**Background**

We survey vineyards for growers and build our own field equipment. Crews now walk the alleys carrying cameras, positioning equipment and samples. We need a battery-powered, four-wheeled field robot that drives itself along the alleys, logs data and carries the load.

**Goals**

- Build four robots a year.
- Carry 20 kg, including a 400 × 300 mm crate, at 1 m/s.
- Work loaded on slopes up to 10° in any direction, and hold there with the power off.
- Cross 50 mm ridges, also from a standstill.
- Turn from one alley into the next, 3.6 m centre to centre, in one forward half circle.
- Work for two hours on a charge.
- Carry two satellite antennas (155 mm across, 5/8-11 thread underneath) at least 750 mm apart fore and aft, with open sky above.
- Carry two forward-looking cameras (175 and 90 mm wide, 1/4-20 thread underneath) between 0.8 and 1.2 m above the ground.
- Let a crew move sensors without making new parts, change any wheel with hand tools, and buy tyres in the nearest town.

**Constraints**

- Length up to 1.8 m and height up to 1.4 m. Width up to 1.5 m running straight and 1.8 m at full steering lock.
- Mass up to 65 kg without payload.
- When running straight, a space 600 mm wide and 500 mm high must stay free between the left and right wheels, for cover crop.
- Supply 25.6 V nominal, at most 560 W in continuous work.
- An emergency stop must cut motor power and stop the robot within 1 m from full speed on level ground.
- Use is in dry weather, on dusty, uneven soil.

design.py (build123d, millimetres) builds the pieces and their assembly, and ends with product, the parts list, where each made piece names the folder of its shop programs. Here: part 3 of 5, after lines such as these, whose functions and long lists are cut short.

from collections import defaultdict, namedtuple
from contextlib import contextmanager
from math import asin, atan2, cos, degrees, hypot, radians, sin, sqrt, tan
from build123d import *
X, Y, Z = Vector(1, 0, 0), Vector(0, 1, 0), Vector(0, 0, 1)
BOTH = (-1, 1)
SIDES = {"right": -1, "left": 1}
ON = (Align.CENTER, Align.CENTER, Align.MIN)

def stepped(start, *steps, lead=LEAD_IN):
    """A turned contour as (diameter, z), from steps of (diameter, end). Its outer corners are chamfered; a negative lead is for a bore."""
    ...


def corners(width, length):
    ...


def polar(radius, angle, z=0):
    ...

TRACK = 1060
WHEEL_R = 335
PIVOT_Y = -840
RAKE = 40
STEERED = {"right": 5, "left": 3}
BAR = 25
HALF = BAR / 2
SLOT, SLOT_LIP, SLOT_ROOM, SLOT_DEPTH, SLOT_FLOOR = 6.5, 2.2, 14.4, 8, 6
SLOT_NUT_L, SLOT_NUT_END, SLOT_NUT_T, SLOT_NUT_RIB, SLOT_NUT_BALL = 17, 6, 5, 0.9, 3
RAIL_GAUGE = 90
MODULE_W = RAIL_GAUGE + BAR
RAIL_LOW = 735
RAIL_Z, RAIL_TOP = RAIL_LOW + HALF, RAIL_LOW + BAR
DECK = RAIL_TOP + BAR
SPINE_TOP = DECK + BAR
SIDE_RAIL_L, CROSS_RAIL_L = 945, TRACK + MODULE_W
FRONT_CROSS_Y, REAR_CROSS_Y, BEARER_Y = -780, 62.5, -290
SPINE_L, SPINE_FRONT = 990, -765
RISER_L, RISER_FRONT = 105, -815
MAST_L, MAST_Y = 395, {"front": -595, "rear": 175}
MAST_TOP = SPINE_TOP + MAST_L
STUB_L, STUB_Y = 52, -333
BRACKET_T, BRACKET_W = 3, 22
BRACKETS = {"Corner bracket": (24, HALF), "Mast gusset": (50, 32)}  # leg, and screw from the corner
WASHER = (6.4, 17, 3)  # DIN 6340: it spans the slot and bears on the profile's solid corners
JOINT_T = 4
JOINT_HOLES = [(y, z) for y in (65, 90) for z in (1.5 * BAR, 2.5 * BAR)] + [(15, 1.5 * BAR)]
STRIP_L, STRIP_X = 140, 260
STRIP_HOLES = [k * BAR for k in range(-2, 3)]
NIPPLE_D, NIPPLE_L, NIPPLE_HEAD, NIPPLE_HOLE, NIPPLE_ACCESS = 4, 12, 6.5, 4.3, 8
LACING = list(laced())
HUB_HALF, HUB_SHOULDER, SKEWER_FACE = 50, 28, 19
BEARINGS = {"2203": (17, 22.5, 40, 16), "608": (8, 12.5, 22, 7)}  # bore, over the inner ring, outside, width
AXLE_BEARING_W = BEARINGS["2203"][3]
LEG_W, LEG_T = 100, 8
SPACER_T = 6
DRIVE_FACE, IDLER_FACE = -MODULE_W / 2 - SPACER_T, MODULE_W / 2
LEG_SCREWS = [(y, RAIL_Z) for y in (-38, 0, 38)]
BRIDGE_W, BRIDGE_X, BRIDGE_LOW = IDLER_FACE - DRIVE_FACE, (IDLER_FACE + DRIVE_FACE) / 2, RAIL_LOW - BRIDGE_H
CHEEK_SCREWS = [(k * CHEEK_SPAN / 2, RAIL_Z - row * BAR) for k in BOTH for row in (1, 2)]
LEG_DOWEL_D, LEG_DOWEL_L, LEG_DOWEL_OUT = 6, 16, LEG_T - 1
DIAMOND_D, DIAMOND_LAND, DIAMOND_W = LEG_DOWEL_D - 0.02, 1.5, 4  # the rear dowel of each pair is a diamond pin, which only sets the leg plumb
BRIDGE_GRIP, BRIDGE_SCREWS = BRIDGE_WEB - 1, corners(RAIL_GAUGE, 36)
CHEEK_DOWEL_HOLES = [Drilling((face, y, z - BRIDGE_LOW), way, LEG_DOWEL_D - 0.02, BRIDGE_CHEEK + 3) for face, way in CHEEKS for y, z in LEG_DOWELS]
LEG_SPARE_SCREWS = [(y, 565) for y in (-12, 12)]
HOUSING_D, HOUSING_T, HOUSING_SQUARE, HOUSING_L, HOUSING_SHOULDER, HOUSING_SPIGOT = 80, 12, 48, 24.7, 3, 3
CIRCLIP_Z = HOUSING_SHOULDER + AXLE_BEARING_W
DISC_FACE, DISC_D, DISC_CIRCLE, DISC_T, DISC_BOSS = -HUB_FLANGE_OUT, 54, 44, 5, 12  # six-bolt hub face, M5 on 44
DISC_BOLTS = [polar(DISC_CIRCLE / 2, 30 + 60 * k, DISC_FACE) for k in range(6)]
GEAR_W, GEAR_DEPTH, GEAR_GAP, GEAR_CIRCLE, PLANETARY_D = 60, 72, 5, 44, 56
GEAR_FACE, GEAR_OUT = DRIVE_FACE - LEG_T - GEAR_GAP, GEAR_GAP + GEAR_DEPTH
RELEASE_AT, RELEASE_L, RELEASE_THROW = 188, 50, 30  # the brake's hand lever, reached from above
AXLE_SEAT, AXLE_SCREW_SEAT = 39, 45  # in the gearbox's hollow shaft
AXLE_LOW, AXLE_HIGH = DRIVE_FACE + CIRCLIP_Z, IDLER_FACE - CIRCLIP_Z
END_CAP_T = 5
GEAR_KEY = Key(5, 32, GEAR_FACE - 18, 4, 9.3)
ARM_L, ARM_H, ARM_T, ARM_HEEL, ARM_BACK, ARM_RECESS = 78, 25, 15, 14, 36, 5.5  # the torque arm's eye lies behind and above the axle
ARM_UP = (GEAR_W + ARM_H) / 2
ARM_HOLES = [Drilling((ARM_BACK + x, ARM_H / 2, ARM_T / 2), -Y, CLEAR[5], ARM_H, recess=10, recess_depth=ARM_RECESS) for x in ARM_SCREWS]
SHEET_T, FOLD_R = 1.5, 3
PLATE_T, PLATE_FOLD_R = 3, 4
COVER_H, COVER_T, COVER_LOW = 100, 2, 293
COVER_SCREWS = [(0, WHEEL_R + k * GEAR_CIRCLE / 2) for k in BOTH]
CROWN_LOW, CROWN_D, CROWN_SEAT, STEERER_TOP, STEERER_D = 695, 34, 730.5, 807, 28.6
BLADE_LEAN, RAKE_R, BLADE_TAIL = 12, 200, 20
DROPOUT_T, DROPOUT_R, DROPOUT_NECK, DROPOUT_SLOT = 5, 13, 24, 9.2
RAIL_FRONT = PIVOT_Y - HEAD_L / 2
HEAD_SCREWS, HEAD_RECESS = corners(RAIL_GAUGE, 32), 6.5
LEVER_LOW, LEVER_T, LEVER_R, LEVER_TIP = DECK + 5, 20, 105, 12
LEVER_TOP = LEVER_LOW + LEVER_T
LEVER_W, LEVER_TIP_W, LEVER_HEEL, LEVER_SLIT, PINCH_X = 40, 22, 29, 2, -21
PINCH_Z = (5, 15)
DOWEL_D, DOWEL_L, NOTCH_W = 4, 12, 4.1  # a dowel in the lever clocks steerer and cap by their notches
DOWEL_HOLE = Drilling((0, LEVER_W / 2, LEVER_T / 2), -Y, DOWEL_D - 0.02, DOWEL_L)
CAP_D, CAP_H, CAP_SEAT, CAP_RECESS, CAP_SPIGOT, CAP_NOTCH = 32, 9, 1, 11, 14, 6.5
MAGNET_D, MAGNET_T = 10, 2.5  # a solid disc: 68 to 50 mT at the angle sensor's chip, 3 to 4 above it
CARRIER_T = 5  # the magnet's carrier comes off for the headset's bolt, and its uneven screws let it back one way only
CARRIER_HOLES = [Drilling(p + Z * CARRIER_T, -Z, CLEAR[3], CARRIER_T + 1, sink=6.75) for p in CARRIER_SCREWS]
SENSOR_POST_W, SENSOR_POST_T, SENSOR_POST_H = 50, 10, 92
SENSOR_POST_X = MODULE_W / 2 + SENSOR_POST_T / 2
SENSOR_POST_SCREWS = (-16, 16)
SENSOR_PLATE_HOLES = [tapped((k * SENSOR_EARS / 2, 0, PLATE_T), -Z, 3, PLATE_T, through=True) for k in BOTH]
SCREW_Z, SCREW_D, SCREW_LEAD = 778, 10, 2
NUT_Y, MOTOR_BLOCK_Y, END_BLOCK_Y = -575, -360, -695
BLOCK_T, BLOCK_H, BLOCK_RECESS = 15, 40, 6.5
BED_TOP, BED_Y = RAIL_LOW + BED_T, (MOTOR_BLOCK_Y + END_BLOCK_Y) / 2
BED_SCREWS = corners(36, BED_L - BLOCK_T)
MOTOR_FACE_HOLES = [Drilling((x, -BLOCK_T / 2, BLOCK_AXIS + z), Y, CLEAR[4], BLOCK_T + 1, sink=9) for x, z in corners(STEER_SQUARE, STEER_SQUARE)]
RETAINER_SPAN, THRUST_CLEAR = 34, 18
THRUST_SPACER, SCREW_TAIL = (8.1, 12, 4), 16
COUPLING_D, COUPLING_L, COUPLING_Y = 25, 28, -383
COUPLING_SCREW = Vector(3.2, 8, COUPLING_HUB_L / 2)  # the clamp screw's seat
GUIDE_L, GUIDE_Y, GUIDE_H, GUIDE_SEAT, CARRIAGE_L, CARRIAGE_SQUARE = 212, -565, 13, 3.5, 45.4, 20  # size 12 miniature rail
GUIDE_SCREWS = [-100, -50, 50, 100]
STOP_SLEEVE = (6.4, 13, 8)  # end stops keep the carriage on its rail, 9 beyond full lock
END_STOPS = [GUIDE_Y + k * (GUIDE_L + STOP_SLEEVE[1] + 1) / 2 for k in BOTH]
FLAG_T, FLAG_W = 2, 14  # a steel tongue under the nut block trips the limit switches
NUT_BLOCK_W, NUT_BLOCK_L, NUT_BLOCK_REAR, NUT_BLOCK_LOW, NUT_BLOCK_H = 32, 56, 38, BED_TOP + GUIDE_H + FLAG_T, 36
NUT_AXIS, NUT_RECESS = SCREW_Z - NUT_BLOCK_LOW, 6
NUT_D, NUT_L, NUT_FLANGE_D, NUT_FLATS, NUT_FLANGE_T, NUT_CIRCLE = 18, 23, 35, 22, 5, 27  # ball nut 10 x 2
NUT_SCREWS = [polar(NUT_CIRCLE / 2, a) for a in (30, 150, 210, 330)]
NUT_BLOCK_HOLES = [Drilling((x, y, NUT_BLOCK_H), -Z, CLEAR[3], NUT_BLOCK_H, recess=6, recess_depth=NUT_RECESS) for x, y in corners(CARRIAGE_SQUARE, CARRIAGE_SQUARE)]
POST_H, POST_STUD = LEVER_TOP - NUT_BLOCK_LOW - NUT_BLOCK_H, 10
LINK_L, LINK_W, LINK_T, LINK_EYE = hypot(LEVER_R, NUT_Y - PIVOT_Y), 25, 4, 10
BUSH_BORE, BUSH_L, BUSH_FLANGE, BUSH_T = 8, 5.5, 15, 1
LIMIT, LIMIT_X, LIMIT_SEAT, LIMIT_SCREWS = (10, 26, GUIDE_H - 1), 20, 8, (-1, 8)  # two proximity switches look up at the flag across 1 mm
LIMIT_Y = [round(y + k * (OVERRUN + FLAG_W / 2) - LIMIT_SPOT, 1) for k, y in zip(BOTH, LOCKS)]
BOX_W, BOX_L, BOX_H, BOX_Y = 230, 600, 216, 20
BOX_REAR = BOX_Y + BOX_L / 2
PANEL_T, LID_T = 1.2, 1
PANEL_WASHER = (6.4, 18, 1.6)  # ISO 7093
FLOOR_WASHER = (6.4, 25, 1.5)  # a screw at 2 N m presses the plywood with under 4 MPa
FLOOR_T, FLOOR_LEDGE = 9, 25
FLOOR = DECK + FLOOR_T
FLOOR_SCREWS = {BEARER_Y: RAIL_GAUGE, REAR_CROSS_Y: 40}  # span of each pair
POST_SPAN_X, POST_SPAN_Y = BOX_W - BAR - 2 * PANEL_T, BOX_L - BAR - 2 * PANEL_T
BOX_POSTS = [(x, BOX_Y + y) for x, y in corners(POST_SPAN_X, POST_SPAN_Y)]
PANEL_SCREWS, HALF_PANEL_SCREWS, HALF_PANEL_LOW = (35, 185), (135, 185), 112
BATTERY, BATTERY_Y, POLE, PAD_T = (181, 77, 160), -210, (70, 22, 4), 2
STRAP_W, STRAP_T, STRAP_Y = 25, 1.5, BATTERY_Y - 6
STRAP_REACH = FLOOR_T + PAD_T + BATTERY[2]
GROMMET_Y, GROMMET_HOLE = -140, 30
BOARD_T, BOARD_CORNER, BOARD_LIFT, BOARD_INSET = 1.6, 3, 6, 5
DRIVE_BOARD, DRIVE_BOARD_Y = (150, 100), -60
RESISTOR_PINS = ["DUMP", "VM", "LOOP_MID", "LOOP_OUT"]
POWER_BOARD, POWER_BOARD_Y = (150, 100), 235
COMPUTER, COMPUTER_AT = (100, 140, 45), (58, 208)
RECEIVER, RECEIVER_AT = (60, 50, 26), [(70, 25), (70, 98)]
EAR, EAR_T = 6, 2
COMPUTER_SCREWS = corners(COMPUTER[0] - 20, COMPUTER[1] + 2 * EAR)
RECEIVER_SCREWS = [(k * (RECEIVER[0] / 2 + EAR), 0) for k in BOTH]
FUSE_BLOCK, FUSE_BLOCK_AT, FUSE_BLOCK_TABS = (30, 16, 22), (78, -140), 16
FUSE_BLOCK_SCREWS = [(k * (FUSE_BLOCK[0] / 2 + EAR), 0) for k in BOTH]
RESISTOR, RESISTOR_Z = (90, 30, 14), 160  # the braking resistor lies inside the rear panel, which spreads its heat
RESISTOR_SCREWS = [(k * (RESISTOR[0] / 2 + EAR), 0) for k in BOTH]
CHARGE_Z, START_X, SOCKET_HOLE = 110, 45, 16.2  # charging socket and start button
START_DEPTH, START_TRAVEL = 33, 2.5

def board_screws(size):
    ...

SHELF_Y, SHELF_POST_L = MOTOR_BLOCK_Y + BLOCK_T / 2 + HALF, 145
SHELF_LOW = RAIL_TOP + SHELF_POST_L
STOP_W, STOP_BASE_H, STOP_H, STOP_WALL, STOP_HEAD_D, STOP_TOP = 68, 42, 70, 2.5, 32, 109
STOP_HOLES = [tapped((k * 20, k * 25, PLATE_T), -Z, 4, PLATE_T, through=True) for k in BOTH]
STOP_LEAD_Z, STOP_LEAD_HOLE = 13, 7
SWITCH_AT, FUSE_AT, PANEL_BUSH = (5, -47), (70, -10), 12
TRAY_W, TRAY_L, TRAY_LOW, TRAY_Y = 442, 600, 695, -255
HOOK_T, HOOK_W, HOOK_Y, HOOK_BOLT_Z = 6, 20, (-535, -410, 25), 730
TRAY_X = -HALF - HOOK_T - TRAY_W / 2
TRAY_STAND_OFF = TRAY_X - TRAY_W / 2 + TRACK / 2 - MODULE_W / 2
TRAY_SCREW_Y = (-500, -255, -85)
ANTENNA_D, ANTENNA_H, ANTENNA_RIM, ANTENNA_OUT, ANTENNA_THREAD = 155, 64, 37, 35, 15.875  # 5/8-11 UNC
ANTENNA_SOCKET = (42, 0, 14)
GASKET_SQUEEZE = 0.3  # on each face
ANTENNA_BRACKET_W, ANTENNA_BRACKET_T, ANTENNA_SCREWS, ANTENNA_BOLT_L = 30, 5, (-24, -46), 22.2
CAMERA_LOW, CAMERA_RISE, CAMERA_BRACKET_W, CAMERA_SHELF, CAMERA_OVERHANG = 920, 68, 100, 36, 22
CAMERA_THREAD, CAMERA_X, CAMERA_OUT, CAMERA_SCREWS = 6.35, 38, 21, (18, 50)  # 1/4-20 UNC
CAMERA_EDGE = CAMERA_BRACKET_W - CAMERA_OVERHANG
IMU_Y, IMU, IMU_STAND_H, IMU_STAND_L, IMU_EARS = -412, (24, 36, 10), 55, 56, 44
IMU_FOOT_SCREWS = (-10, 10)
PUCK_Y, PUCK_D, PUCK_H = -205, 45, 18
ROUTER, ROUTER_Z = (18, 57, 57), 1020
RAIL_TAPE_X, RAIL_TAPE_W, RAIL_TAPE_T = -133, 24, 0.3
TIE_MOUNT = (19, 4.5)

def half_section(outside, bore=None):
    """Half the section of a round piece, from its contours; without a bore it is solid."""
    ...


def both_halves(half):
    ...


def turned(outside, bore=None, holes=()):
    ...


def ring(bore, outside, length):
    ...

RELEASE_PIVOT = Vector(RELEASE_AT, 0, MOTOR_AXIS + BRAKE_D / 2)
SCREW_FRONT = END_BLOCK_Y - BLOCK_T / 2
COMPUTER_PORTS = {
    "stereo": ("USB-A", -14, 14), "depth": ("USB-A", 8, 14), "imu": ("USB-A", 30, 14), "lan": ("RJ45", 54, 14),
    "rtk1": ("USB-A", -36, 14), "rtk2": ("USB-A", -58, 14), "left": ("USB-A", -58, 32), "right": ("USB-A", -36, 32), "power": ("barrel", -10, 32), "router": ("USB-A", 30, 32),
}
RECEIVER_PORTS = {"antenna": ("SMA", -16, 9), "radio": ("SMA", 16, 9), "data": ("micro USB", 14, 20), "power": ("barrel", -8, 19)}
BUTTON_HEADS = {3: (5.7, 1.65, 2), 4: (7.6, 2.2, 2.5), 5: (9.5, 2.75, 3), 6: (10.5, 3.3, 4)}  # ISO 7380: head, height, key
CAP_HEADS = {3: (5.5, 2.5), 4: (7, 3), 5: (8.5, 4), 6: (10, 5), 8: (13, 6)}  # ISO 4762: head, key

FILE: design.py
LOCK_NUTS = {3: (5.5, 2.4, 4), 5: (8, 4.7, 6.2), 6: (10, 5.2, 7), 8: (13, 6.8, 9.2)}  # ISO 10511: across flats, hexagon, height


def hexagon(across, z=0):
    with BuildSketch(Plane.XY.offset(z)) as section:
        RegularPolygon(across / 2, 6, major_radius=False)
    return section.sketch


def socket_screw(contour, key, deep):
    with BuildPart() as screw:
        revolve(half_section(contour), Axis.Z)
        extrude(hexagon(key, contour[-1][1]), -deep, mode=Mode.SUBTRACT)
    return screw.part


def make_button_screw(d, length):
    head, high, key = BUTTON_HEADS[d]
    return socket_screw([(0.8 * d, -length), (d, 0.1 * d - length), (d, 0), (head, 0), (head, 0.15 * high), (0.9 * head, 0.4 * high), (1.2 * key, high)], key, 0.6 * high)


def make_cap_screw(d, length):
    head, key = CAP_HEADS[d]
    return socket_screw([(0.8 * d, -length), (d, 0.1 * d - length), (d, 0), (head, 0), (head, 0.9 * d), (0.9 * head, d)], key, 0.55 * d)


def make_countersunk_screw(d, length):
    head = 2.24 * d  # ISO 10642
    return socket_screw([(0.8 * d, -length), (d, 0.1 * d - length), (d, (d - head) / 2), (head, 0)], BUTTON_HEADS[d][2], 0.45 * d)


def make_tapping_screw(length):
    with BuildPart() as screw:
        revolve(half_section([(0.6, -length), (2.9, 2.3 - length), (2.9, 0), (5.5, 0), (5.5, 1.4), (3.7, 2.4)]), Axis.Z)
        with Locations((0, 0, 2.4)), PolarLocations(0, 2, angular_range=180):
            Box(3, 0.7, 2.6, mode=Mode.SUBTRACT)
    return screw.part


def make_thumb_screw():
    return turned(stepped(-12, (6, 0), (11, 6), (20, 10)))


def make_diamond_pin():
    """Its head bears on two lands, and is relieved along x."""
    with BuildPart() as pin:
        revolve(half_section(stepped(0, (LEG_DOWEL_D, LEG_DOWEL_L - LEG_DOWEL_OUT), (DIAMOND_D, LEG_DOWEL_L), lead=0.6)), Axis.Z)
        with BuildSketch(Plane.XY.offset(LEG_DOWEL_L)):
            Circle(LEG_DOWEL_D)
            flank = [(DIAMOND_LAND / 2, -LEG_DOWEL_D / 2), (DIAMOND_W / 2, 0), (DIAMOND_LAND / 2, LEG_DOWEL_D / 2)]
            Polygon(*[(k * x, k * y) for k in BOTH for x, y in flank], align=None, mode=Mode.SUBTRACT)
        extrude(amount=-LEG_DOWEL_OUT, mode=Mode.SUBTRACT)
    return pin.part


def make_nut(d, across, high):
    with BuildPart() as nut:
        extrude(hexagon(across), high)
        Hole(d / 2)
    return nut.part


def make_lock_nut(d):
    across, flat, high = LOCK_NUTS[d]
    with BuildPart() as nut:
        extrude(hexagon(across), flat)
        Cylinder(0.45 * across, high, align=ON)
        Hole(d / 2)
    return nut.part


def make_slot_nut():
    """Its shoulders bear under the slot's lips at z = 0; the slot runs along x. A sprung ball on the slot's floor keeps it in its place."""
    with BuildPart() as nut:
        with BuildSketch(Plane.YZ.offset(-SLOT_NUT_END)):
            Polygon(*[(y, z) for z, y in both_halves([(SLOT_NUT_RIB, 2.95), (0, 2.95), (0, 5.3), (-3.2, 5.3), (-SLOT_NUT_T, 3.5)])], align=None)
        extrude(amount=SLOT_NUT_L, dir=X)
        with Locations((SLOT_NUT_L - SLOT_NUT_END - SLOT_NUT_BALL, 0, SLOT_LIP - SLOT_DEPTH + SLOT_NUT_BALL / 2)):
            Sphere(SLOT_NUT_BALL / 2)
        Hole(3)
    return nut.part


def make_inner_ring(size):
    bore, over, _, width = BEARINGS[size]
    return ring(bore, over, width)


def make_outer_ring(size):
    _, over, outside, width = BEARINGS[size]
    return ring(over + 0.6, outside, width)


# ======== Where each copy goes, in the order of assembly
# Screws into metal, but for the thumb screws, get medium thread-locker, which is not listed as a join

PLACES, BODIES, JOINS, ORDER = defaultdict(list), defaultdict(list, frame=[]), [], []
BENCHES = [ORDER]
Rail = namedtuple("Rail", "name along nuts")
RAIL_LENGTHS = {"Side rail": SIDE_RAIL_L, "Cross rail": CROSS_RAIL_L, "Box bearer": MODULE_W, "Spine": SPINE_L, "Riser": RISER_L, "Mast": MAST_L, "Stub post": STUB_L, "Shelf post": SHELF_POST_L, "Box post": BOX_H}


def at(point, z=Z, x=None):
    return Plane(point, x_dir=x if x is not None else Y if abs(Vector(z).X) > 0.9 else X, z_dir=z).location


def axis_of(place):
    return Plane(place).z_dir


def copy(piece, place, body="frame"):
    PLACES[piece].append(place)
    BODIES[body].append(f"{piece}-{len(PLACES[piece])}")
    return BODIES[body][-1]


def put(names, way=Z, travel=40, **how):
    BENCHES[-1].append({"put": names, **(how or {"from": list(way), "travel": travel})})
    return names


def fit(piece, place, way=None, travel=40, body="frame"):
    """One copy in a step of its own; it comes along its own z unless another way is given."""
    return put([copy(piece, place, body)], axis_of(place) if way is None else way, travel)[0]


def fit_all(piece, places, travel=40, body="frame"):
    return put([copy(piece, place, body) for place in places], axis_of(places[0]), travel)


def join(first, second, how):
    JOINS.append([first, second, how])


@contextmanager
def group(name, way, travel):
    """Steps that are done aside on the bench; the finished group then goes in as one."""
    BENCHES.append([])
    yield
    steps = BENCHES.pop()
    ORDER.append({"group": name, "steps": steps})
    put(["@" + name], way, travel)


def lay_rail(piece, start, along, way=Z):
    """A length of profile, and a step in which its slot nuts are slid in from the far end."""
    rail = Rail(fit(piece, at(start, along), way), along, [])
    put(rail.nuts, along, RAIL_LENGTHS[piece])
    return rail


def slot_screws(rail, points, normal, grip, screw="Button screw M6x10", **how):
    """Screws through a grip into slot nuts; the points lie on the profile's face."""
    rail.nuts.extend(copy("Slot nut", at(Vector(p) - normal * SLOT_LIP, normal, rail.along)) for p in points)
    put([copy(screw, at(Vector(p) + normal * grip, normal)) for p in points], normal, grip + 10, **how)


def bracket(corner, first, first_normal, second, second_normal, kind="Corner bracket"):
    corner, reach = Vector(corner), BRACKETS[kind][1]
    fit(kind, at(corner, first_normal, second_normal), second_normal, 15)
    slot_screws(first, [corner + second_normal * reach], first_normal, BRACKET_T)
    slot_screws(second, [corner + first_normal * reach], second_normal, BRACKET_T)


def bearing(kind, place, outer_body, inner_body, way=None):
    return put([copy(f"{kind} outer ring", place, outer_body), copy(f"{kind} inner ring", place, inner_body)], axis_of(place) if way is None else way, 20)


def lace_wheel(place, body):
    """Builds a wheel round its hub."""
    rim = fit("Rim", place, travel=80, body=body)
    put([copy(f"{kind} spoke", place * head.location, body) for kind, head, _, _ in LACING], in_place="threaded")  # each is pushed through its eye and bowed into the rim
    for _, _, bed, way in LACING:
        seat = bed + way * NIPPLE_HOLE / 2 * tan(radians(way.get_angle(bed)))
        fit("Nipple", place * Plane(seat, z_dir=way).location, body=body)
    join(put([copy("Rim tape", place, body)], in_place="wound")[0], rim, "glue")
    put([copy("Inner tube", place, body), copy("Tyre", place, body)], X, 80)  # the beads are levered over the rim


# ---- Frame
front_cross = lay_rail("Cross rail", (-CROSS_RAIL_L / 2, FRONT_CROSS_Y, RAIL_LOW - HALF), X)
side_rails = {(s, k): lay_rail("Side rail", (s * TRACK / 2 + k * RAIL_GAUGE / 2, RAIL_FRONT, RAIL_Z), Y) for s in BOTH for k in BOTH}
rear_cross = lay_rail("Cross rail", (-CROSS_RAIL_L / 2, REAR_CROSS_Y, DECK - HALF), X)
for (s, k), rail in side_rails.items():
    x = s * TRACK / 2 + k * RAIL_GAUGE / 2
    for crossing, normal in ((Vector(x, FRONT_CROSS_Y, RAIL_LOW), -Z), (Vector(x, REAR_CROSS_Y, RAIL_TOP), Z)):
        fit("Thick washer", at(crossing + normal * BAR, normal))
        slot_screws(rail, [crossing], normal, BAR + WASHER[2], "Button screw M6x35")
    bracket((x, FRONT_CROSS_Y + HALF, RAIL_LOW), rail, -Z, front_cross, Y)
    bracket((x, REAR_CROSS_Y - HALF, RAIL_TOP), rail, Z, rear_cross, -Y)
for s in BOTH:
    fit("Joining strip", Pos(s * STRIP_X, FRONT_CROSS_Y, RAIL_LOW))
    slot_screws(front_cross, [(s * STRIP_X + x, FRONT_CROSS_Y, RAIL_LOW) for x in STRIP_HOLES], Z, JOINT_T, "Black screw M6x10")


def screw_to_side_rails(s, ys, grip, screw):
    for k in BOTH:
        slot_screws(side_rails[s, k], [(s * TRACK / 2 + k * RAIL_GAUGE / 2, y, RAIL_TOP) for y in ys], Z, grip, screw)


def fork_place(side):
    return Pos(SIDES[side] * TRACK / 2, PIVOT_Y, 0) * Rot(0, 0, STEERED[side])


def link_pins(side):
    """The link's two eyes: on the nut's post and on the fork's lever."""
    pivot, arm = fork_place(side).position + Z * LEVER_TOP, polar(SIDES[side] * LEVER_R, STEERED[side])
    return [pivot + Y * (arm.Y + sqrt(LINK_L**2 - arm.X**2)), pivot + arm]


def front_hub_place(side):
    return fork_place(side) * at((0, -RAKE, WHEEL_R), X)


def build_fork(side, s):
    fork, pivot = f"{side} fork", fork_place(side)
    lower, upper = pivot * at(Z * RAIL_LOW, -Z), pivot * at(Z * DECK)
    with group(f"{side} head", Z, 40):
        block = fit("Head block", Pos(pivot.position + Z * RAIL_TOP))
        for face in (lower, upper):
            join(fit("Headset cup", face), block, "press")
            bearing("Headset", face, "frame", fork)
    screw_to_side_rails(s, [PIVOT_Y + y for x, y in HEAD_SCREWS if x > 0], BAR - HEAD_RECESS, "Cap screw M6x25")
    with group(fork, -Z, 100):
        steerer = fit("Fork", pivot, body=fork)
        join(fit("Crown race", lower, Z, 90, fork), steerer, "press")
        join(fit("Star nut", pivot * Pos(0, 0, STEERER_TOP - 15), body=fork), steerer, "press")
    fit("Compression ring", upper, body=fork)  # the cap's bolt draws this split wedge into the upper cartridge
    fit("Headset cover", upper, body=fork)
    lever = pivot * (Pos(0, 0, LEVER_LOW) if s > 0 else at(Z * LEVER_TOP, -Z, -X))
    with group(f"{side} lever", Z, 40):
        arm = fit("Steering lever", lever, Z, body=fork)
        join(fit("Dowel", lever * at(DOWEL_HOLE.at, Y) * Pos(0, 0, -DOWEL_L), body=fork), arm, "press")
    join(arm, steerer, "clamp")
    fit("Top cap", pivot * Pos(0, 0, LEVER_TOP), body=fork)
    fit("Cap screw M6x35", pivot * Pos(0, 0, LEVER_TOP + CAP_SEAT), travel=55, body=fork)
    fit_all("Cap screw M5x35", [lever * at((PINCH_X, -LEVER_W / 2, z), -Y) for z in PINCH_Z], body=fork)
    cap_top = pivot * Pos(0, 0, LEVER_TOP + CAP_H)
    carrier = fit("Magnet carrier", cap_top, body=fork)
    fit_all("Countersunk screw M3x10", [cap_top * Pos(h.at) for h in CARRIER_HOLES], body=fork)
    join(fit("Disc magnet", cap_top * Pos(0, 0, CARRIER_T - MAGNET_T), body=fork), carrier, "glue")

    wheel, hub_at = f"{side} front wheel", front_hub_place(side)
    with group(wheel, -axis_of(pivot * Rot(-BLADE_LEAN, 0, 0)), 40):
        put([copy("Front hub", hub_at, wheel), copy("Front axle", hub_at, fork)])
        lace_wheel(hub_at, wheel)
    fit("Skewer", hub_at * Rot(0, 0, 200 if s < 0 else 65), -axis_of(hub_at), 140, fork)
    fit("Skewer nut", hub_at * Pos(0, 0, HUB_HALF + DROPOUT_T), body=fork)


def build_steering(side, s):
    x, screw, slide, fork = s * TRACK / 2, f"{side} ball screw", f"{side} nut", f"{side} fork"
    thrust, face = at((x, SCREW_FRONT, SCREW_Z), Y), at((x, MOTOR_BLOCK_Y + BLOCK_T / 2, SCREW_Z), -Y, -Z)
    pins = link_pins(side)
    nut_y = pins[0].Y
    with group(f"{side} steering slide", Z, 180):
        fit("Guide bed", Pos(x, BED_Y, RAIL_LOW) if s < 0 else at((x, BED_Y, BED_TOP), -Z, -X))
        put([copy("Guide rail", Pos(x, GUIDE_Y, BED_TOP)), copy("Guide carriage", Pos(x, nut_y, BED_TOP), slide)])
        fit_all("Cap screw M3x10", [Pos(x, GUIDE_Y + y, BED_TOP + GUIDE_SEAT) for y in GUIDE_SCREWS])
        fit_all("Stop sleeve", [Pos(x, y, BED_TOP) for y in END_STOPS])
        fit_all("Button screw M6x16", [Pos(x, y, BED_TOP + STOP_SLEEVE[2]) for y in END_STOPS])
        for y in LIMIT_Y:
            fit("Limit switch", Pos(x - s * LIMIT_X, y, BED_TOP))
            fit_all("Button screw M3x14", [Pos(x - s * LIMIT_X, y + v, BED_TOP + LIMIT_SEAT) for v in LIMIT_SCREWS])
        fit("Limit flag", at((x, nut_y, NUT_BLOCK_LOW - FLAG_T), Z, -X * s), body=slide)
        fit("Nut block", Pos(x, nut_y, NUT_BLOCK_LOW), body=slide)
        fit_all("Cap screw M3x35", [Pos(x, nut_y, NUT_BLOCK_LOW - NUT_RECESS) * Pos(h.at) for h in NUT_BLOCK_HOLES], 50, slide)
        nut = at((x, nut_y + NUT_BLOCK_REAR, SCREW_Z), Y, Z)
        spindle, _ = put([copy("Ball screw", thrust, screw), copy("Ball nut", nut, slide)], Y, 180)
        fit_all("Cap screw M4x12", [nut * Pos(p + Z * NUT_FLANGE_T) for p in NUT_SCREWS], body=slide)
        fit("Spacer ring", thrust * Pos(0, 0, BEARINGS["608"][3]), -Y, body=screw)  # a full shoulder for the bearing
        fit("End block", Pos(x, END_BLOCK_Y, RAIL_TOP), -Y)
        bearing("Thrust bearing", thrust, "frame", screw, -Y)  # a push fit, shut in by the retainer
        fit("Bearing retainer", thrust * Pos(0, 0, -PLATE_T), -Y)
        fit_all("Button screw M4x10", [at((x + k * RETAINER_SPAN / 2, SCREW_FRONT - PLATE_T, SCREW_Z), -Y) for k in BOTH])
        fit("Spacer ring", at(thrust.position, -Y), body=screw)
        fit("Lock nut M8", at(thrust.position - Y * THRUST_SPACER[2], -Y), body=screw)
        hubs = [at((x, COUPLING_Y + k * COUPLING_L / 2, SCREW_Z), -Y * k, Z) for k in BOTH]
        screw_hub, motor_hub = (copy("Coupling hub", hub, screw) for hub in hubs)
        put([screw_hub, copy("Coupling disc", at((x, COUPLING_Y, SCREW_Z), Y, Z), screw), motor_hub], Y)
        with group(f"{side} steering motor", Y, 30):
            fit("Motor block", Pos(x, MOTOR_BLOCK_Y, RAIL_TOP))
            shaft = copy("Steering shaft", face, screw)
            put([*[copy(f"Steering {part}", face) for part in ("gearbox", "motor", "encoder")], shaft], Y)
            fit_all("Countersunk screw M4x20", [at(Vector(x, MOTOR_BLOCK_Y, RAIL_TOP) + h.at, -Y) for h in MOTOR_FACE_HOLES])
        fit_all("Button screw M5x16", [at((x + u, BED_Y + v, RAIL_LOW), -Z) for u, v in BED_SCREWS])  # tightened with the nut run to its front stop, which lines the end block up with the guide
        fit_all("Cap screw M3x10", [hub * at(COUPLING_SCREW, X) for hub in hubs], body=screw)
        join(screw_hub, spindle, "clamp")
        join(motor_hub, shaft, "clamp")
    screw_to_side_rails(s, [MOTOR_BLOCK_Y, END_BLOCK_Y], BLOCK_H - BLOCK_RECESS, "Cap screw M6x40")
    fit("Link post", Pos(x, nut_y, LEVER_TOP - POST_H), body=slide)
    with group(f"{side} link", Z, 30):
        link = fit("Steering link", at(pins[0] + Z * BUSH_T, Z, pins[1] - pins[0]), body=f"{side} link")
        for pin in pins:
            join(fit("Link bush", at(pin + Z * BUSH_T, -Z), body=f"{side} link"), link, "press")  # sold oversize and drawn at its nominal size
    for pin, body in zip(pins, (slide, fork)):
        fit("Shoulder screw", Pos(pin), body=body)

    inward = at((x, PIVOT_Y, RAIL_LOW + SENSOR_POST_H), Z, -X * s)
    fit("Sensor post", Pos(x - s * SENSOR_POST_X, PIVOT_Y, RAIL_LOW), -X * s)
    slot_screws(side_rails[s, -s], [(x - s * MODULE_W / 2, PIVOT_Y + y, RAIL_Z) for y in SENSOR_POST_SCREWS], -X * s, SENSOR_POST_T, "Button screw M6x16")
    fit("Sensor plate", inward)
    fit_all("Cap screw M4x10", [inward * Pos(SENSOR_POST_X, y, PLATE_T) for y in SENSOR_POST_SCREWS])
    fit("Angle sensor", inward * Pos(0, 0, PLATE_T))
    fit_all("Button screw M3x6", [inward * Pos(h.at) * Pos(0, 0, 3) for h in SENSOR_PLATE_HOLES])


def build_housing(name, place, wheel, axle):
    """On the bench, a sleeve through the housing's bore presses the inner ring onto its journal."""
    with group(name, -axis_of(place), 80):
        housing = fit("Bearing housing", place)
        _, inner = bearing("Axle bearing", place * Pos(0, 0, HOUSING_SHOULDER), "frame", wheel)  # a push fit, shut in by the circlip
        join(fit("Circlip", place * Pos(0, 0, CIRCLIP_Z), travel=10), housing, "snap")
    join(inner, axle, "press")


def gearmotor_place(s):
    return at((s * TRACK / 2 + GEAR_FACE, 0, WHEEL_R), -X, -Y)


def build_drive(side, s):
    """Both drives are alike, with the gearmotor on the right of the wheel."""
    x, wheel, face = s * TRACK / 2, f"{side} rear wheel", gearmotor_place(s)
    hub_at, outside = at((x, 0, WHEEL_R), X, -Y), x + DRIVE_FACE - LEG_T
    foot = Pos(x, 0, BRIDGE_LOW)
    with group(f"{side} leg bridge", -Z, 30):
        bridge = fit("Leg bridge", foot)
        for h in CHEEK_DOWEL_HOLES:
            pin = "Leg dowel" if Vector(h.at).Y < 0 else "Diamond pin"
            join(fit(pin, foot * at(h.at, -h.along) * Pos(0, 0, LEG_DOWEL_OUT - LEG_DOWEL_L)), bridge, "press")
    for k in BOTH:
        slot_screws(side_rails[s, k], [(x + u, y, RAIL_LOW) for u, y in BRIDGE_SCREWS if u * k > 0], -Z, BRIDGE_GRIP, "Button screw M6x14")
    with group(f"{side} idler leg", X, 30):
        fit("Idler leg", at((x + IDLER_FACE, 0, 0), X))
        fit_all("Button screw M6x16", [at((x + IDLER_FACE, y, z), -X) for y, z in LEG_SPARE_SCREWS])
        fit_all("Lock nut M6", [at((x + IDLER_FACE + LEG_T, y, z), X) for y, z in LEG_SPARE_SCREWS])
    fit("Leg spacer", at((x + DRIVE_FACE, 0, 0), X), -X)
    fit("Drive leg", at((outside, 0, 0), X), -X)
    leg_faces = ((outside, -X), (x + IDLER_FACE + LEG_T, X))
    for leg_face, way in leg_faces:
        fit_all("Button screw M6x20", [at((leg_face, y, z), way) for y, z in CHEEK_SCREWS])
    slot_screws(side_rails[s, 1], [(x + IDLER_FACE, y, z) for y, z in LEG_SCREWS], X, LEG_T, "Button screw M6x14")
    slot_screws(side_rails[s, -1], [(x - MODULE_W / 2, y, z) for y, z in LEG_SCREWS], -X, LEG_T + SPACER_T, "Button screw M6x20")
    with group(wheel, -Z, 100):
        fit("Rear hub", hub_at, body=wheel)
        lace_wheel(hub_at, wheel)
        axle = fit("Drive axle", hub_at, -X, 100, wheel)
        fit_all("Button screw M5x16", [hub_at * at(p - Z * DISC_T, -Z) for p in DISC_BOLTS], body=wheel)
        build_housing(f"{side} drive housing", at((x + DRIVE_FACE, 0, WHEEL_R), X), wheel, axle)
        build_housing(f"{side} idler housing", at((x + IDLER_FACE, 0, WHEEL_R), -X), wheel, axle)
        cap = hub_at * Pos(0, 0, AXLE_HIGH + AXLE_BEARING_W)
        fit("Axle end cap", cap, body=wheel)
        fit("Button screw M5x16", cap * Pos(0, 0, END_CAP_T), body=wheel)
        fit("Axle sleeve", hub_at, -X, 70, wheel)
        join(fit("Gear key", hub_at * at((GEAR_KEY.floor, 0, GEAR_KEY.z), X, Z), body=wheel), axle, "press")
    for leg_face, way in leg_faces:
        fit_all("Button screw M6x20", [at((leg_face, y, WHEEL_R + z), way) for y, z in corners(HOUSING_SQUARE, HOUSING_SQUARE)])
    eye = face * Pos(-ARM_BACK, ARM_UP, 0)
    with group(f"{side} gearmotor", -X, 60):
        moving = [copy("Drive output", face, wheel), copy("Drive armature", face, f"{side} armature"), copy("Release lever", face * Pos(RELEASE_PIVOT) * Rot(0, 0, -RELEASE_THROW / 2), f"{side} release lever")]
        put([*[copy(f"Drive {part}", face) for part in ("gearbox", "motor", "brake", "encoder")], *moving])
        arm = fit("Torque arm", eye, Z)
        fit_all("Cap screw M5x30", [eye * at(h.along * ARM_RECESS + h.at, Y) for h in ARM_HOLES])
        bush, _ = put([copy("Arm bush", eye), copy("Arm bush tube", eye * Pos(0, 0, -GEAR_GAP))], -X)
        join(bush, arm, "press")  # sold oversize and drawn at its nominal size
    fit("Cap screw M5x16", face * Pos(0, 0, AXLE_SCREW_SEAT), travel=GEAR_DEPTH, body=wheel)
    fit("Cap screw M8x45", eye * Pos(0, 0, ARM_T + GEAR_GAP), travel=60)
    fit("Lock nut M8", at((x + DRIVE_FACE, ARM_BACK, WHEEL_R + ARM_UP), X), travel=14)
    fit("Drive cover", Pos(outside, 0, COVER_LOW), -X, 70)
    fit_all("Button screw M5x10", [at((outside - GEAR_OUT - COVER_T, y, z), -X) for y, z in COVER_SCREWS])


for side, s in SIDES.items():
    build_fork(side, s)
    build_steering(side, s)
    build_drive(side, s)

# ---- Shelf posts
SHELF_TOP = Vector(-TRACK / 2, SHELF_Y, SHELF_LOW + PLATE_T)
for k in BOTH:
    foot = Vector(SHELF_TOP.X + k * RAIL_GAUGE / 2, SHELF_Y, RAIL_TOP)
    bracket(foot + Y * HALF, side_rails[-1, k], Z, lay_rail("Shelf post", foot, Z), Y)

# ---- Spine and tray
riser = lay_rail("Riser", (0, RISER_FRONT, RAIL_TOP), Y)
bracket((0, FRONT_CROSS_Y - HALF, RAIL_LOW), riser, -Z, front_cross, -Y)
bracket((0, FRONT_CROSS_Y + HALF, RAIL_LOW), riser, -Z, front_cross, Y)
spine = lay_rail("Spine", (0, SPINE_FRONT, DECK + HALF), Y)
fit("Joining plate", at((HALF, RISER_FRONT, RAIL_LOW), X))
for y, z in JOINT_HOLES:
    slot_screws(spine if z > 2 * BAR else riser, [(HALF, RISER_FRONT + y, RAIL_LOW + z)], X, JOINT_T)
for k in BOTH:
    bracket((k * HALF, REAR_CROSS_Y, DECK), rear_cross, Z, spine, X * k)
fit("Tray", Pos(TRAY_X, TRAY_Y, TRAY_LOW), -Z, 80)
tray_face = -TRACK / 2 + MODULE_W / 2
for y in TRAY_SCREW_Y:
    fit("Tray spacer", at((tray_face, y, RAIL_Z), X), Z)
slot_screws(side_rails[-1, 1], [(tray_face, y, RAIL_Z) for y in TRAY_SCREW_Y], X, TRAY_STAND_OFF + SHEET_T, "Button screw M6x20")

for y in HOOK_Y:
    fit("Tray hook", at((-HALF, y, SPINE_TOP), Y, -X), Z, 100)
    slot_screws(spine, [(-HALF, y, DECK + HALF)], -X, HOOK_T, "Button screw M6x12")
    fit("Button screw M5x16", at((-HALF - HOOK_T - SHEET_T, y, HOOK_BOLT_Z), -X))
    fit("Lock nut M5", at((-HALF, y, HOOK_BOLT_Z), X))

# ---- Masts and sensors
masts, ANTENNAS = {}, {}
for (name, y), out in zip(MAST_Y.items(), (-Y, Y)):
    masts[name] = lay_rail("Mast", (0, y, SPINE_TOP), Z)
    fit("Thick washer", at((0, y, DECK), -Z))
    fit("Button screw M6x40", at((0, y, DECK - WASHER[2]), -Z), travel=50)
    bracket(Vector(0, y, SPINE_TOP) - out * HALF, spine, Z, masts[name], -out, "Mast gusset")
    corner = Vector(0, y, MAST_TOP) + out * HALF
    fit("Antenna bracket", at(corner, out.cross(Z), out) * Pos(0, 0, -ANTENNA_BRACKET_W / 2), out)
    slot_screws(masts[name], [corner + Z * z for z in ANTENNA_SCREWS], out, ANTENNA_BRACKET_T, "Black screw M6x12")
    ANTENNAS[name] = Pos(corner + out * ANTENNA_OUT) * Rot(0, 0, -95 if name == "front" else -40)
    put([*[copy(piece, ANTENNAS[name]) for piece in ("Antenna base", "Antenna dome", "Dust cap")], copy("Antenna gasket", ANTENNAS[name] * Pos(0, 0, ANTENNA_RIM - GASKET_SQUEEZE))])
    fit("Antenna bolt", at(ANTENNAS[name].position - Z * ANTENNA_BRACKET_T, -Z))
camera_root = Vector(0, MAST_Y["front"] - HALF, CAMERA_LOW)
fit("Camera bracket", at(camera_root + X * CAMERA_EDGE, -X, -Y), -Y)
slot_screws(masts["front"], [camera_root + Z * z for z in CAMERA_SCREWS], -Y, PLATE_T, "Button screw M6x10")
CAMERAS = {name: camera_root + Vector(CAMERA_X, -CAMERA_OUT, z) for name, z in (("Stereo", CAMERA_RISE), ("Depth", PLATE_T))}
for name, seat in CAMERAS.items():
    put([copy(f"{name} camera", Pos(seat)), copy(f"{name} camera front", Pos(seat))], -Y)
    fit("Camera screw", at(seat - Z * PLATE_T, -Z), travel=12)
fit("IMU stand", at((0, IMU_Y + IMU_STAND_L / 2, SPINE_TOP), -Y))
slot_screws(spine, [(0, IMU_Y + y, SPINE_TOP) for y in IMU_FOOT_SCREWS], Z, PLATE_T, "Button screw M6x10", path=[[0, 0, 25], [-50, 0, 0]])
IMU_SEAT = Vector(0, IMU_Y, SPINE_TOP + IMU_STAND_H)
fit("Inertial sensor", Pos(IMU_SEAT))
fit_all("Button screw M3x10", [Pos(IMU_SEAT + (0, k * IMU_EARS / 2, EAR_T)) for k in BOTH])
fit_all("Lock nut M3", [at(IMU_SEAT + (0, k * IMU_EARS / 2, -PLATE_T), -Z) for k in BOTH], 10)
bracket((0, STUB_Y + HALF, SPINE_TOP), spine, Z, lay_rail("Stub post", (0, STUB_Y, SPINE_TOP), Z), Y)
join(fit("Radio puck", Pos(0, PUCK_Y, SPINE_TOP)), spine.name, "glue")  # by its adhesive pad
ROUTER_AT = Vector(-HALF - ROUTER[0] / 2, MAST_Y["rear"], ROUTER_Z)
fit("Router", Pos(ROUTER_AT), -X)
put([copy("Router strap", Pos(0, MAST_Y["rear"], ROUTER_Z - 6))], in_place="wound")
join("Router strap-1", "Router-1", "tie")
join("Router strap-1", masts["rear"].name, "glue")
join(put([copy("Rail tape", at((RAIL_TAPE_X, REAR_CROSS_Y, DECK - HALF), X))], in_place="wound")[0], rear_cross.name, "glue")


# ---- Boxes
def fit_board(piece, size, middle):
    feet = [middle + p for p in board_screws(size)]
    fit_all("Board spacer", [Pos(p) for p in feet])
    fit(piece, Pos(middle + Z * BOARD_LIFT))
    fit_all("Tapping screw 2.9x16", [Pos(p + Z * (BOARD_LIFT + BOARD_T)) for p in feet])


def fit_unit(piece, screws, middle):
    fit(piece, Pos(middle))
    fit_all("Tapping screw 2.9x9.5", [Pos(middle + p + Z * EAR_T) for p in screws])


def battery_pole(s, k):
    return Vector(s * TRACK / 2 + k * POLE[0], BATTERY_Y + POLE[1], FLOOR + PAD_T + BATTERY[2] + POLE[2])


def resistor_place(s):
    return at((s * TRACK / 2, BOX_REAR - PANEL_T, FLOOR + RESISTOR_Z), -Y)


def screw_panel(post, points, normal):
    fit_all("Panel washer", [at(p + normal * PANEL_T, normal) for p in points], 10)
    slot_screws(post, points, normal, PANEL_T + PANEL_WASHER[2])


def build_box(side, s):
    x = s * TRACK / 2
    floor = Vector(x, 0, FLOOR)
    bearer = lay_rail("Box bearer", (x - s * MODULE_W / 2, BEARER_Y, DECK - HALF), X * s, Y)
    for k in BOTH:
        bracket((x + k * RAIL_GAUGE / 2, BEARER_Y + HALF, RAIL_TOP), side_rails[s, k], Z, bearer, Y)
    with group(f"{side} box frame", Z, 20):
        board = fit("Box floor", Pos(x, 0, DECK))
        fit("Grommet", Pos(x, GROMMET_Y, DECK))
        posts = {(a, b): lay_rail("Box post", floor + (a * POST_SPAN_X / 2, BOX_Y + b * POST_SPAN_Y / 2), Z) for a in BOTH for b in BOTH}
        fit_all("Floor washer", [at((x + u, v, DECK), -Z) for u, v in BOX_POSTS], 10)
        fit_all("Button screw M6x20", [at((x + u, v, DECK - FLOOR_WASHER[2]), -Z) for u, v in BOX_POSTS])
    for rail, y in ((bearer, BEARER_Y), (rear_cross, REAR_CROSS_Y)):
        points = [Vector(x + k * FLOOR_SCREWS[y] / 2, y, DECK) for k in BOTH]
        fit_all("Floor washer", [Pos(p + Z * FLOOR_T) for p in points], 10)
        slot_screws(rail, points, Z, FLOOR_T + FLOOR_WASHER[2], "Button screw M6x16")
    fit_board("Drive board", DRIVE_BOARD, floor + Y * DRIVE_BOARD_Y)
    if s < 0:
        fit_board("Power board", POWER_BOARD, floor + Y * POWER_BOARD_Y)
        fit_unit("Charge fuse", FUSE_BLOCK_SCREWS, floor + FUSE_BLOCK_AT)
    else:
        fit_unit("Computer", COMPUTER_SCREWS, floor + COMPUTER_AT)
        fit_unit("Link fuse", FUSE_BLOCK_SCREWS, floor + FUSE_BLOCK_AT)
        for place in RECEIVER_AT:
            fit_unit("Receiver", RECEIVER_SCREWS, floor + place)
    join(fit("Battery pad", Pos(floor + Y * BATTERY_Y)), board, "glue")
    battery = fit("Battery", Pos(floor + (0, BATTERY_Y, PAD_T)), travel=BOX_H)
    (strap,) = put([copy("Battery strap", at((x, STRAP_Y, DECK + STRAP_REACH / 2), Y))], in_place="threaded")
    join(strap, battery, "tie")
    join(strap, board, "tie")
    ends = {-1: "Half panel", 1: "Socket panel"} if s < 0 else {-1: "Front panel", 1: "Rear panel"}
    for b, piece in ends.items():
        fit(piece, at(floor + Y * (BOX_Y + b * (BOX_L - PANEL_T) / 2), -Y), Z, BOX_H)
        for a in BOTH:
            points = [floor + (a * POST_SPAN_X / 2, BOX_Y + b * (BOX_L / 2 - PANEL_T), z) for z in (HALF_PANEL_SCREWS if piece == "Half panel" else PANEL_SCREWS)]
            screw_panel(posts[a, b], points, Y * b)
    for a in BOTH:
        wall = at(floor + X * a * (BOX_W - PANEL_T) / 2, X)
        fit("Outer panel" if a == s else "Inner panel", wall, X * a)
        if a != s or s < 0:
            fit("Notch trim" if a == s else "Window trim", wall, X * a)
        for b in BOTH:
            screw_panel(posts[a, b], [floor + (a * (BOX_W / 2 - PANEL_T), BOX_Y + b * POST_SPAN_Y / 2, z) for z in PANEL_SCREWS], X * a)
    seat = resistor_place(s)
    fit("Braking resistor", seat, travel=20)
    fit_all("Button screw M3x10", [seat * at((u, v, -PANEL_T), -Z) for u, v in RESISTOR_SCREWS])
    fit_all("Lock nut M3", [seat * Pos(u, v, EAR_T) for u, v in RESISTOR_SCREWS], 10)


for side, s in SIDES.items():
    build_box(side, s)
CHARGE_AT = Vector(-TRACK / 2, BOX_REAR, FLOOR + CHARGE_Z)
fit("Charge socket", at(CHARGE_AT, Y))
START_AT = CHARGE_AT + X * START_X
put([copy("Start switch", at(START_AT, Y)), copy("Start button", at(START_AT, Y), "start button")], Y)
fit_all("Panel nut M16", [at(p - Y * PANEL_T, -Y) for p in (CHARGE_AT, START_AT)])

# ---- Shelf with the stop button
with group("shelf", Z, 60):
    fit("Shelf", Pos(SHELF_TOP - Z * PLATE_T))
    put([copy(piece, Pos(SHELF_TOP + SWITCH_AT - Z * PLATE_T), body) for piece, body in (("Main switch", "frame"), ("Switch lever", "switch lever"))], -Z)
    fit("Panel nut M12", Pos(SHELF_TOP + SWITCH_AT))
    fit("Fuse holder", Pos(SHELF_TOP + FUSE_AT), travel=50)
    fit("Panel nut M12", at(SHELF_TOP + FUSE_AT - Z * PLATE_T, -Z), travel=50)
    fit("Stop base", Pos(SHELF_TOP))
    fit("Lead grommet", at(SHELF_TOP + (STOP_WALL - STOP_W / 2, 0, STOP_LEAD_Z), -X))
    fit_all("Button screw M4x6", [Pos(SHELF_TOP + h.at + Z * (STOP_WALL - PLATE_T)) for h in STOP_HOLES], 60)
fit_all("Button screw M6x16", [Pos(SHELF_TOP + X * k * RAIL_GAUGE / 2) for k in BOTH])

# ======== Wiring
# VBAT 25.6 V 30 A: left battery, link fuse, right battery, main fuse, main switch, power board. All peaks together take 26 A.
# A 29.2 V charger feeds the battery's side of the main switch through two diodes and a 5 A fuse; a bridge in its plug drops the latch.
# VM 25.6 V, 15 A a side (12 A at peak): behind relays K1 and K4 in series. K4 closes later, once relay K5 has filled the capacitors through a fused resistor.
# The start button sets latch K3, and only while K1, K4 and K5 all stand open; the stop button drops the latch and all coils.
# The coils' 12 V, 0.3 A, reaches the stop button through a loop: on each side the brake's release switch and the cut-outs of wheel motor and braking resistor.
# A coasting motor would keep VM up, so relay K2, on the same coil circuit, opens each spring brake's feed at J8.
# 19 V 2 A (LM2596): computer. 12 V 1 A (TSR 1): receivers and relays. 5 V and 12 V 1 A (TSR 1 on each drive board): logic, sensors and gates.
# Each drive board: wheel motor (8 A, 9 A peak, held by a comparator) on the bridge at J2, brake and encoder at J4, all in the leg loom;
# steering motor (1.2 A, 2.1 A peak, held by its driver) at J3, encoder, angle sensor and limit switches at J5, all in the steering loom.
# From 31 V, when the batteries refuse charge, each drive board's chopper feeds its braking resistor at J9 (6.6 A, 200 W at most) through the resistor lead.
# USB 5 V from the computer: cameras, inertial sensor and router. USB also reaches the receivers and, through isolators, the drive boards.

HARNESSES = []
RIGHT, LEFT = -TRACK / 2, TRACK / 2
WALL, WINDOW_X = BOX_W / 2 - PANEL_T, (TRACK - BOX_W) / 2
HEAVY, MOTOR_WIRE, USB = "AWG12 silicone", "AWG14 silicone", "black USB cable"
RING_T = 1
LOOP_AMPS = 0.3


def harness(name, ends, holds, runs, wires=(), cables=()):
    HARNESSES.append({"name": name, "ends": ends, "holds": holds, "runs": runs, "wires": list(wires), "cables": list(cables)})


def end(on, by, point, out, row=None, **more):
    return {"on": on, "by": by, "at": list(point), "out": list(out), **({"row": list(row)} if row else {}), **more}


def header(board, ref, **more):
    return {"board": board, "ref": ref, **more}


def port(on, sockets, size, middle, name):
    kind, y, z = sockets[name]
    return end(on, kind, (LEFT + middle[0] - size[0] / 2, middle[1] + y, FLOOR + z), -X, Y, keyed="labels")


def computer(name):
    return port("Computer-1", COMPUTER_PORTS, COMPUTER, COMPUTER_AT, name)


def receiver(n, name):
    return port(f"Receiver-{n}", RECEIVER_PORTS, RECEIVER, RECEIVER_AT[n - 1], name)


def pole(s, k, out, rings_below=0):
    return end(f"Battery-{BOTH.index(s) + 1}", "ring M5", battery_pole(s, k) + Z * rings_below * RING_T, out, Z)


def block_tabs(on, x):
    return [end(on, "spade 6.3", Vector(x + k * FUSE_BLOCK_TABS / 2, 0, FLOOR + FUSE_BLOCK[2] + 8) + FUSE_BLOCK_AT, Z, Y) for k in BOTH]


def antenna(n, name):
    return end(f"Antenna base-{n}", "SMA", (ANTENNAS[name] * Pos(ANTENNA_SOCKET)).position, -Z, X)


def breakout(point, along):
    return {"at": list(point), "along": list(along)}


def tie(on, point, along):
    return {"tie": on, **breakout(point, along)}


def wall_tie(panel, x, inward, y, z, d, along=Y):
    """An adhesive mount on a face of a box, with a tie round a bundle of size d."""
    mount = fit("Tie mount", at((x, y, z), inward), travel=10)
    join(mount, panel, "glue")
    return tie(mount, Vector(x, y, z) + inward * (TIE_MOUNT[1] + d / 2), along)


def cross_ties(xs, y, z):
    """Ties along the rear cross rail; y and z count from its middle."""
    return {f"x{n}": tie(rear_cross.name, (x, REAR_CROSS_Y + y, DECK - HALF + z), X) for n, x in enumerate(xs, 1)}


def cable(kind, d, start, finish, **more):
    return {"kind": kind, "d": d, "from": start, "to": finish, **more}


def sensor_cable(d, start, pins, first, count):
    """A sensor's lead, whose cores go to a row of pins in the plug named "signals"."""
    cores = [[pins[first + k - 1], str(k + 1), str(first + k), colour, 0.03] for k, colour in zip(range(count), ("brown", "blue", "black", "white"))]
    return cable(f"{count}x0.14 cable", d, start, "signals", cores=cores)


def pair(nets, first, second, size, amps, colours=("red", "black"), start=1):
    return [[net, f"{first}.{pin}", f"{second}.{pin}", f"{size} {colour}", amps] for pin, (net, colour) in enumerate(zip(nets, colours), start)]


# ---- Supply
FUSE_TABS = [end("Fuse holder-1", "spade 6.3", SHELF_TOP + FUSE_AT + (0, k * 3.5, -42), -Z, X) for k in BOTH]
LINK_TABS, CHARGE_TABS = block_tabs("Link fuse-1", LEFT), block_tabs("Charge fuse-1", RIGHT)
SWITCH_TABS = [end("Main switch-1", "spade 6.3", SHELF_TOP + SWITCH_AT + (k * 11, 0, -PLATE_T - 30), -Z, Y) for k in BOTH]
POST_TIE_X, POST_TIE_Y, POST_TIE_Z = POST_SPAN_X / 2 - HALF, BOX_Y - POST_SPAN_Y / 2, 885  # ties on both front posts hold the leads off the half panel's edge
POST_TIE = wall_tie("Box post-1", RIGHT - POST_TIE_X, X, POST_TIE_Y, POST_TIE_Z, 4.6, Z)
harness(
    "Fuse lead", {"plus": pole(-1, 1, -Y), "fuse": FUSE_TABS[1]}, {"post": wall_tie("Box post-3", RIGHT + POST_TIE_X, -X, POST_TIE_Y, POST_TIE_Z, 5.2, Z)},
    [{"via": ["plus", 135, [RIGHT + 74, -262, 945], "post", 140, [RIGHT + 74, -305, 825], "fuse"], "cover": "red sleeve"}],
    [["PACK", "plus.1", "fuse.1", f"{HEAVY} red", 22]],
)
harness(
    "Switch lead", {"fuse": FUSE_TABS[0], "switch": SWITCH_TABS[1]}, {},
    [["fuse", 110, [RIGHT + 48, -378, 826], "switch"]],
    [["FUSED", "fuse.1", "switch.1", f"{HEAVY} red", 22]],
)
harness(
    "Link lead", {"plus": pole(1, 1, Y), "fuse": LINK_TABS[1]}, {},
    [{"via": ["plus", 155, [LEFT + 80, -142, 930], "fuse"], "cover": "red sleeve"}],
    [["LEFT_PACK", "plus.1", "fuse.1", f"{HEAVY} red", 22]],
)
harness(
    "Battery loom",
    {"switch": SWITCH_TABS[0], "right minus": pole(-1, -1, Y), "inlet": header("Power board-1", "J1", keyed="gender"), "link": LINK_TABS[0], "left minus": pole(1, -1, Y)},
    {
        "post": POST_TIE, "a": breakout((RIGHT - 75, -100, 965), Y), "right wall": wall_tie("Outer panel-1", RIGHT - WALL, X, 10, 950, 9), "b": breakout((RIGHT - 10, 110, 900), X),
        **cross_ties((-340, -40, 60, 175, 290), 6, -HALF - 5), "left wall": wall_tie("Inner panel-2", LEFT - WALL, X, -10, 950, 9), "c": breakout((LEFT - 70, -80, 965), -Y),
    },
    [
        ["switch", 240, [RIGHT - 35, -385, 830], [RIGHT - 78, -335, 822], [RIGHT - 82, -280, 840], "post", 245, [RIGHT - 70, -260, 950], [RIGHT - 60, -215, 972], "a"],
        ["right minus", 80, "a"], ["a", 125, "right wall", 165, "b"], ["inlet", 155, [RIGHT - 54, 170, 885], "b"],
        {"via": ["b", 285, [-WINDOW_X, 104, 825], [-392, 98, 770], "x1", 525, [-290, 85, 680], [-190, 100, 570], [-90, 85, 680], "x2", 105, "x3", 120, "x4", 120, "x5", 360, [365, 105, 790], [WINDOW_X, 104, 852], [450, 70, 910], "left wall", 84, "c"], "cover": "sleeve"},
        ["c", 100, "left minus"], ["c", 245, [LEFT + 10, -140, 945], "link"],
    ],
    [["VBAT", "switch.1", "inlet.2", f"{HEAVY} red", 22], ["SERIES", "right minus.1", "link.1", f"{HEAVY} blue", 22], ["GND", "left minus.1", "inlet.1", f"{HEAVY} black", 22]],
)
harness(
    "Stop lead",
    {"button": end("Stop collar-1", "screw", SHELF_TOP + Z * (STOP_H - 40), -Z, Y, pitch=8), "board": header("Power board-1", "J4", keyed="labels")},
    {"grommet": {"by": "Lead grommet-1", **breakout(SHELF_TOP + ((STOP_WALL - STOP_W) / 2, 0, STOP_LEAD_Z), -X)}, "post": tie(POST_TIE["tie"], Vector(POST_TIE["at"]) + (-0.7, 4, 0), Z), "front": wall_tie("Outer panel-1", RIGHT - WALL, X, -130, 985, 3), "middle": wall_tie("Outer panel-1", RIGHT - WALL, X, -10, 985, 3), "rear": wall_tie("Outer panel-1", RIGHT - WALL, X, 110, 985, 3)},
    [["button", 72, list(SHELF_TOP + (2, 21, STOP_LEAD_Z)), "grommet", 175, [RIGHT - 85, -325, 900], [RIGHT - 80, -290, 855], "post", 220, [RIGHT - 78, -260, 955], [RIGHT - 85, -230, 982], "front", 125, "middle", 125, "rear", 265, [RIGHT - 45, 225, 900], "board"]],
    pair(("STOP_OK", "LEFT_OK"), "button", "board", "AWG22", LOOP_AMPS, ("red", "red")),
)
harness(
    "Start lead", {"button": end("Start switch-1", "solder", START_AT - Y * START_DEPTH, -Y, X, pitch=8), "board": header("Power board-1", "J9", keyed="labels")}, {},
    [["button", 115, "board"]], pair(("START", "LATCH"), "button", "board", "AWG22", 0.05, ("green", "green")),
)
harness(
    "Charge lead", {"socket": end("Charge socket-1", "solder", CHARGE_AT - Y * 14, -Y, X, pitch=4), "board": header("Power board-1", "J6"), "fuse": CHARGE_TABS[0]},
    {"a": breakout((RIGHT - 50, 262, 875), -Z), **{name: wall_tie("Inner panel-1", RIGHT + WALL, -X, y, 940, 2.5) for name, y in (("rear", 190), ("middle", 60), ("front", -70))}},
    [["socket", 80, "a", 60, "board"], ["a", 210, "rear", 135, "middle", 135, "front", 150, "fuse"]],
    [[net, start, finish, f"AWG18 {colour}", amps] for net, start, finish, colour, amps in (
        ("CHARGE", "socket.1", "board.1", "red", 4), ("CHARGE_OUT", "fuse.1", "board.2", "red", 4), ("GND", "socket.2", "board.3", "black", 4), ("INHIBIT", "socket.3", "board.4", "white", 0.01),
    )],
)
harness(
    "Charge fuse lead", {"plus": pole(-1, 1, Y, rings_below=1), "fuse": CHARGE_TABS[1]}, {},
    [{"via": ["plus", 165, [RIGHT + 80, -142, 930], "fuse"], "cover": "red sleeve"}],
    [["PACK", "plus.1", "fuse.1", "AWG18 red", 4]],
)


def motor_supply(n, side, loop_feed, holds, way):
    """From the power board to a drive board: the motors' pair, the brake's feed and the interlock loop."""
    name, x = side.upper(), SIDES[side] * TRACK / 2
    harness(
        f"{side.title()} supply",
        {
            "power": header("Power board-1", f"J{n + 1}", keyed="labels"), "relay": header("Power board-1", f"J{n + 6}", keyed="labels"),
            "drive": header(f"Drive board-{n}", "J1", keyed="gender"), "brake": header(f"Drive board-{n}", "J8"),
        },
        {"a": breakout((RIGHT + 14 + 20 * n, 145 + 20 * n, 850 + 15 * n), -Y), **holds, "b": breakout((x + 18, 20, 872), -Y)},
        [["power", 75, "a"], ["relay", 95, "a"], {"via": way, "cover": "sleeve"}, ["b", 70, "drive"], ["b", 85, "brake"]],
        pair(("GND", f"VM_{name}>VM"), "power", "drive", MOTOR_WIRE, 11, ("black", "red"))
        + pair((f"{name}_BRAKE_IN>BRAKE_OUT", f"{name}_BRAKE_BACK>BRAKE_FEED"), "relay", "brake", "AWG22", 0.4, ("orange", "orange"))
        + pair((f"{loop_feed}>LOOP_IN", f"{name}_OK>LOOP_OUT"), "relay", "brake", "AWG22", LOOP_AMPS, ("yellow", "yellow"), start=3),
    )


motor_supply(1, "right", "+12V", {}, ["a", 155, "b"])
motor_supply(2, "left", "RIGHT_OK", cross_ties((-280, -150, -25, 120, 265), HALF + 4.5, -8), ["a", 270, [-WINDOW_X, 128, 845], "x1", 130, "x2", 130, "x3", 145, "x4", 150, "x5", 380, [WINDOW_X, 122, 852], [LEFT - 20, 80, 880], "b"])
for n, (side, s) in enumerate(SIDES.items(), 1):
    x, outlet = s * TRACK / 2, resistor_place(s) * Pos(RESISTOR[0] / 2 - 2 * EAR, 0, RESISTOR[2])
    harness(
        f"{side.title()} resistor lead", {"resistor": end(f"Braking resistor-{n}", "lead", outlet.position, -Y, Z, pitch=4), "board": header(f"Drive board-{n}", "J9")},
        {
            name: wall_tie("Inner panel-1" if s < 0 else "Outer panel-2", x + WALL, -X, y, z, 5, along)
            for name, y, z, along in (("rear", 220, 970, Y), ("middle", 120, 970, Y), ("front", 20, 970, Y), ("low", -40, 900, Z))
        },
        [{"via": ["resistor", 125, "rear", 105, "middle", 105, "front", 118, "low", 120, "board"], "cover": "ties"}],
        pair(RESISTOR_PINS[:2], "resistor", "board", "AWG18 silicone", 3.3, ("white", "white")) + pair(RESISTOR_PINS[2:], "resistor", "board", "AWG22 silicone", LOOP_AMPS, ("yellow", "yellow"), start=3),
    )
harness(
    "Computer supply",
    {"power": header("Power board-1", "J5"), "computer": computer("power"), "first": receiver(1, "power"), "second": receiver(2, "power")},
    {**cross_ties((-250, -110, 45, 150, 280), HALF + 3.5, 3), "a": breakout((WINDOW_X + 10, 138, 842), X)},
    [
        ["power", 310, [RIGHT + 70, 185, 850], [-WINDOW_X, 155, 835], "x1", 145, "x2", 157, "x3", 110, "x4", 145, "x5", 185, "a"],
        ["a", 120, "computer"], ["a", 190, [LEFT - 45, 60, 838], "first"], ["a", 145, "second"],
    ],
    cables=[
        cable("2x0.5 cable", 3.5, "power", name, cores=[[rail, str(pin), "1", "red", amps], ["GND", str(pin + 1), "2", "black", amps]])
        for name, rail, pin, amps in (("computer", "+19V", 1, 1.9), ("first", "+12V", 3, 0.25), ("second", "+12V", 5, 0.25))
    ],
)
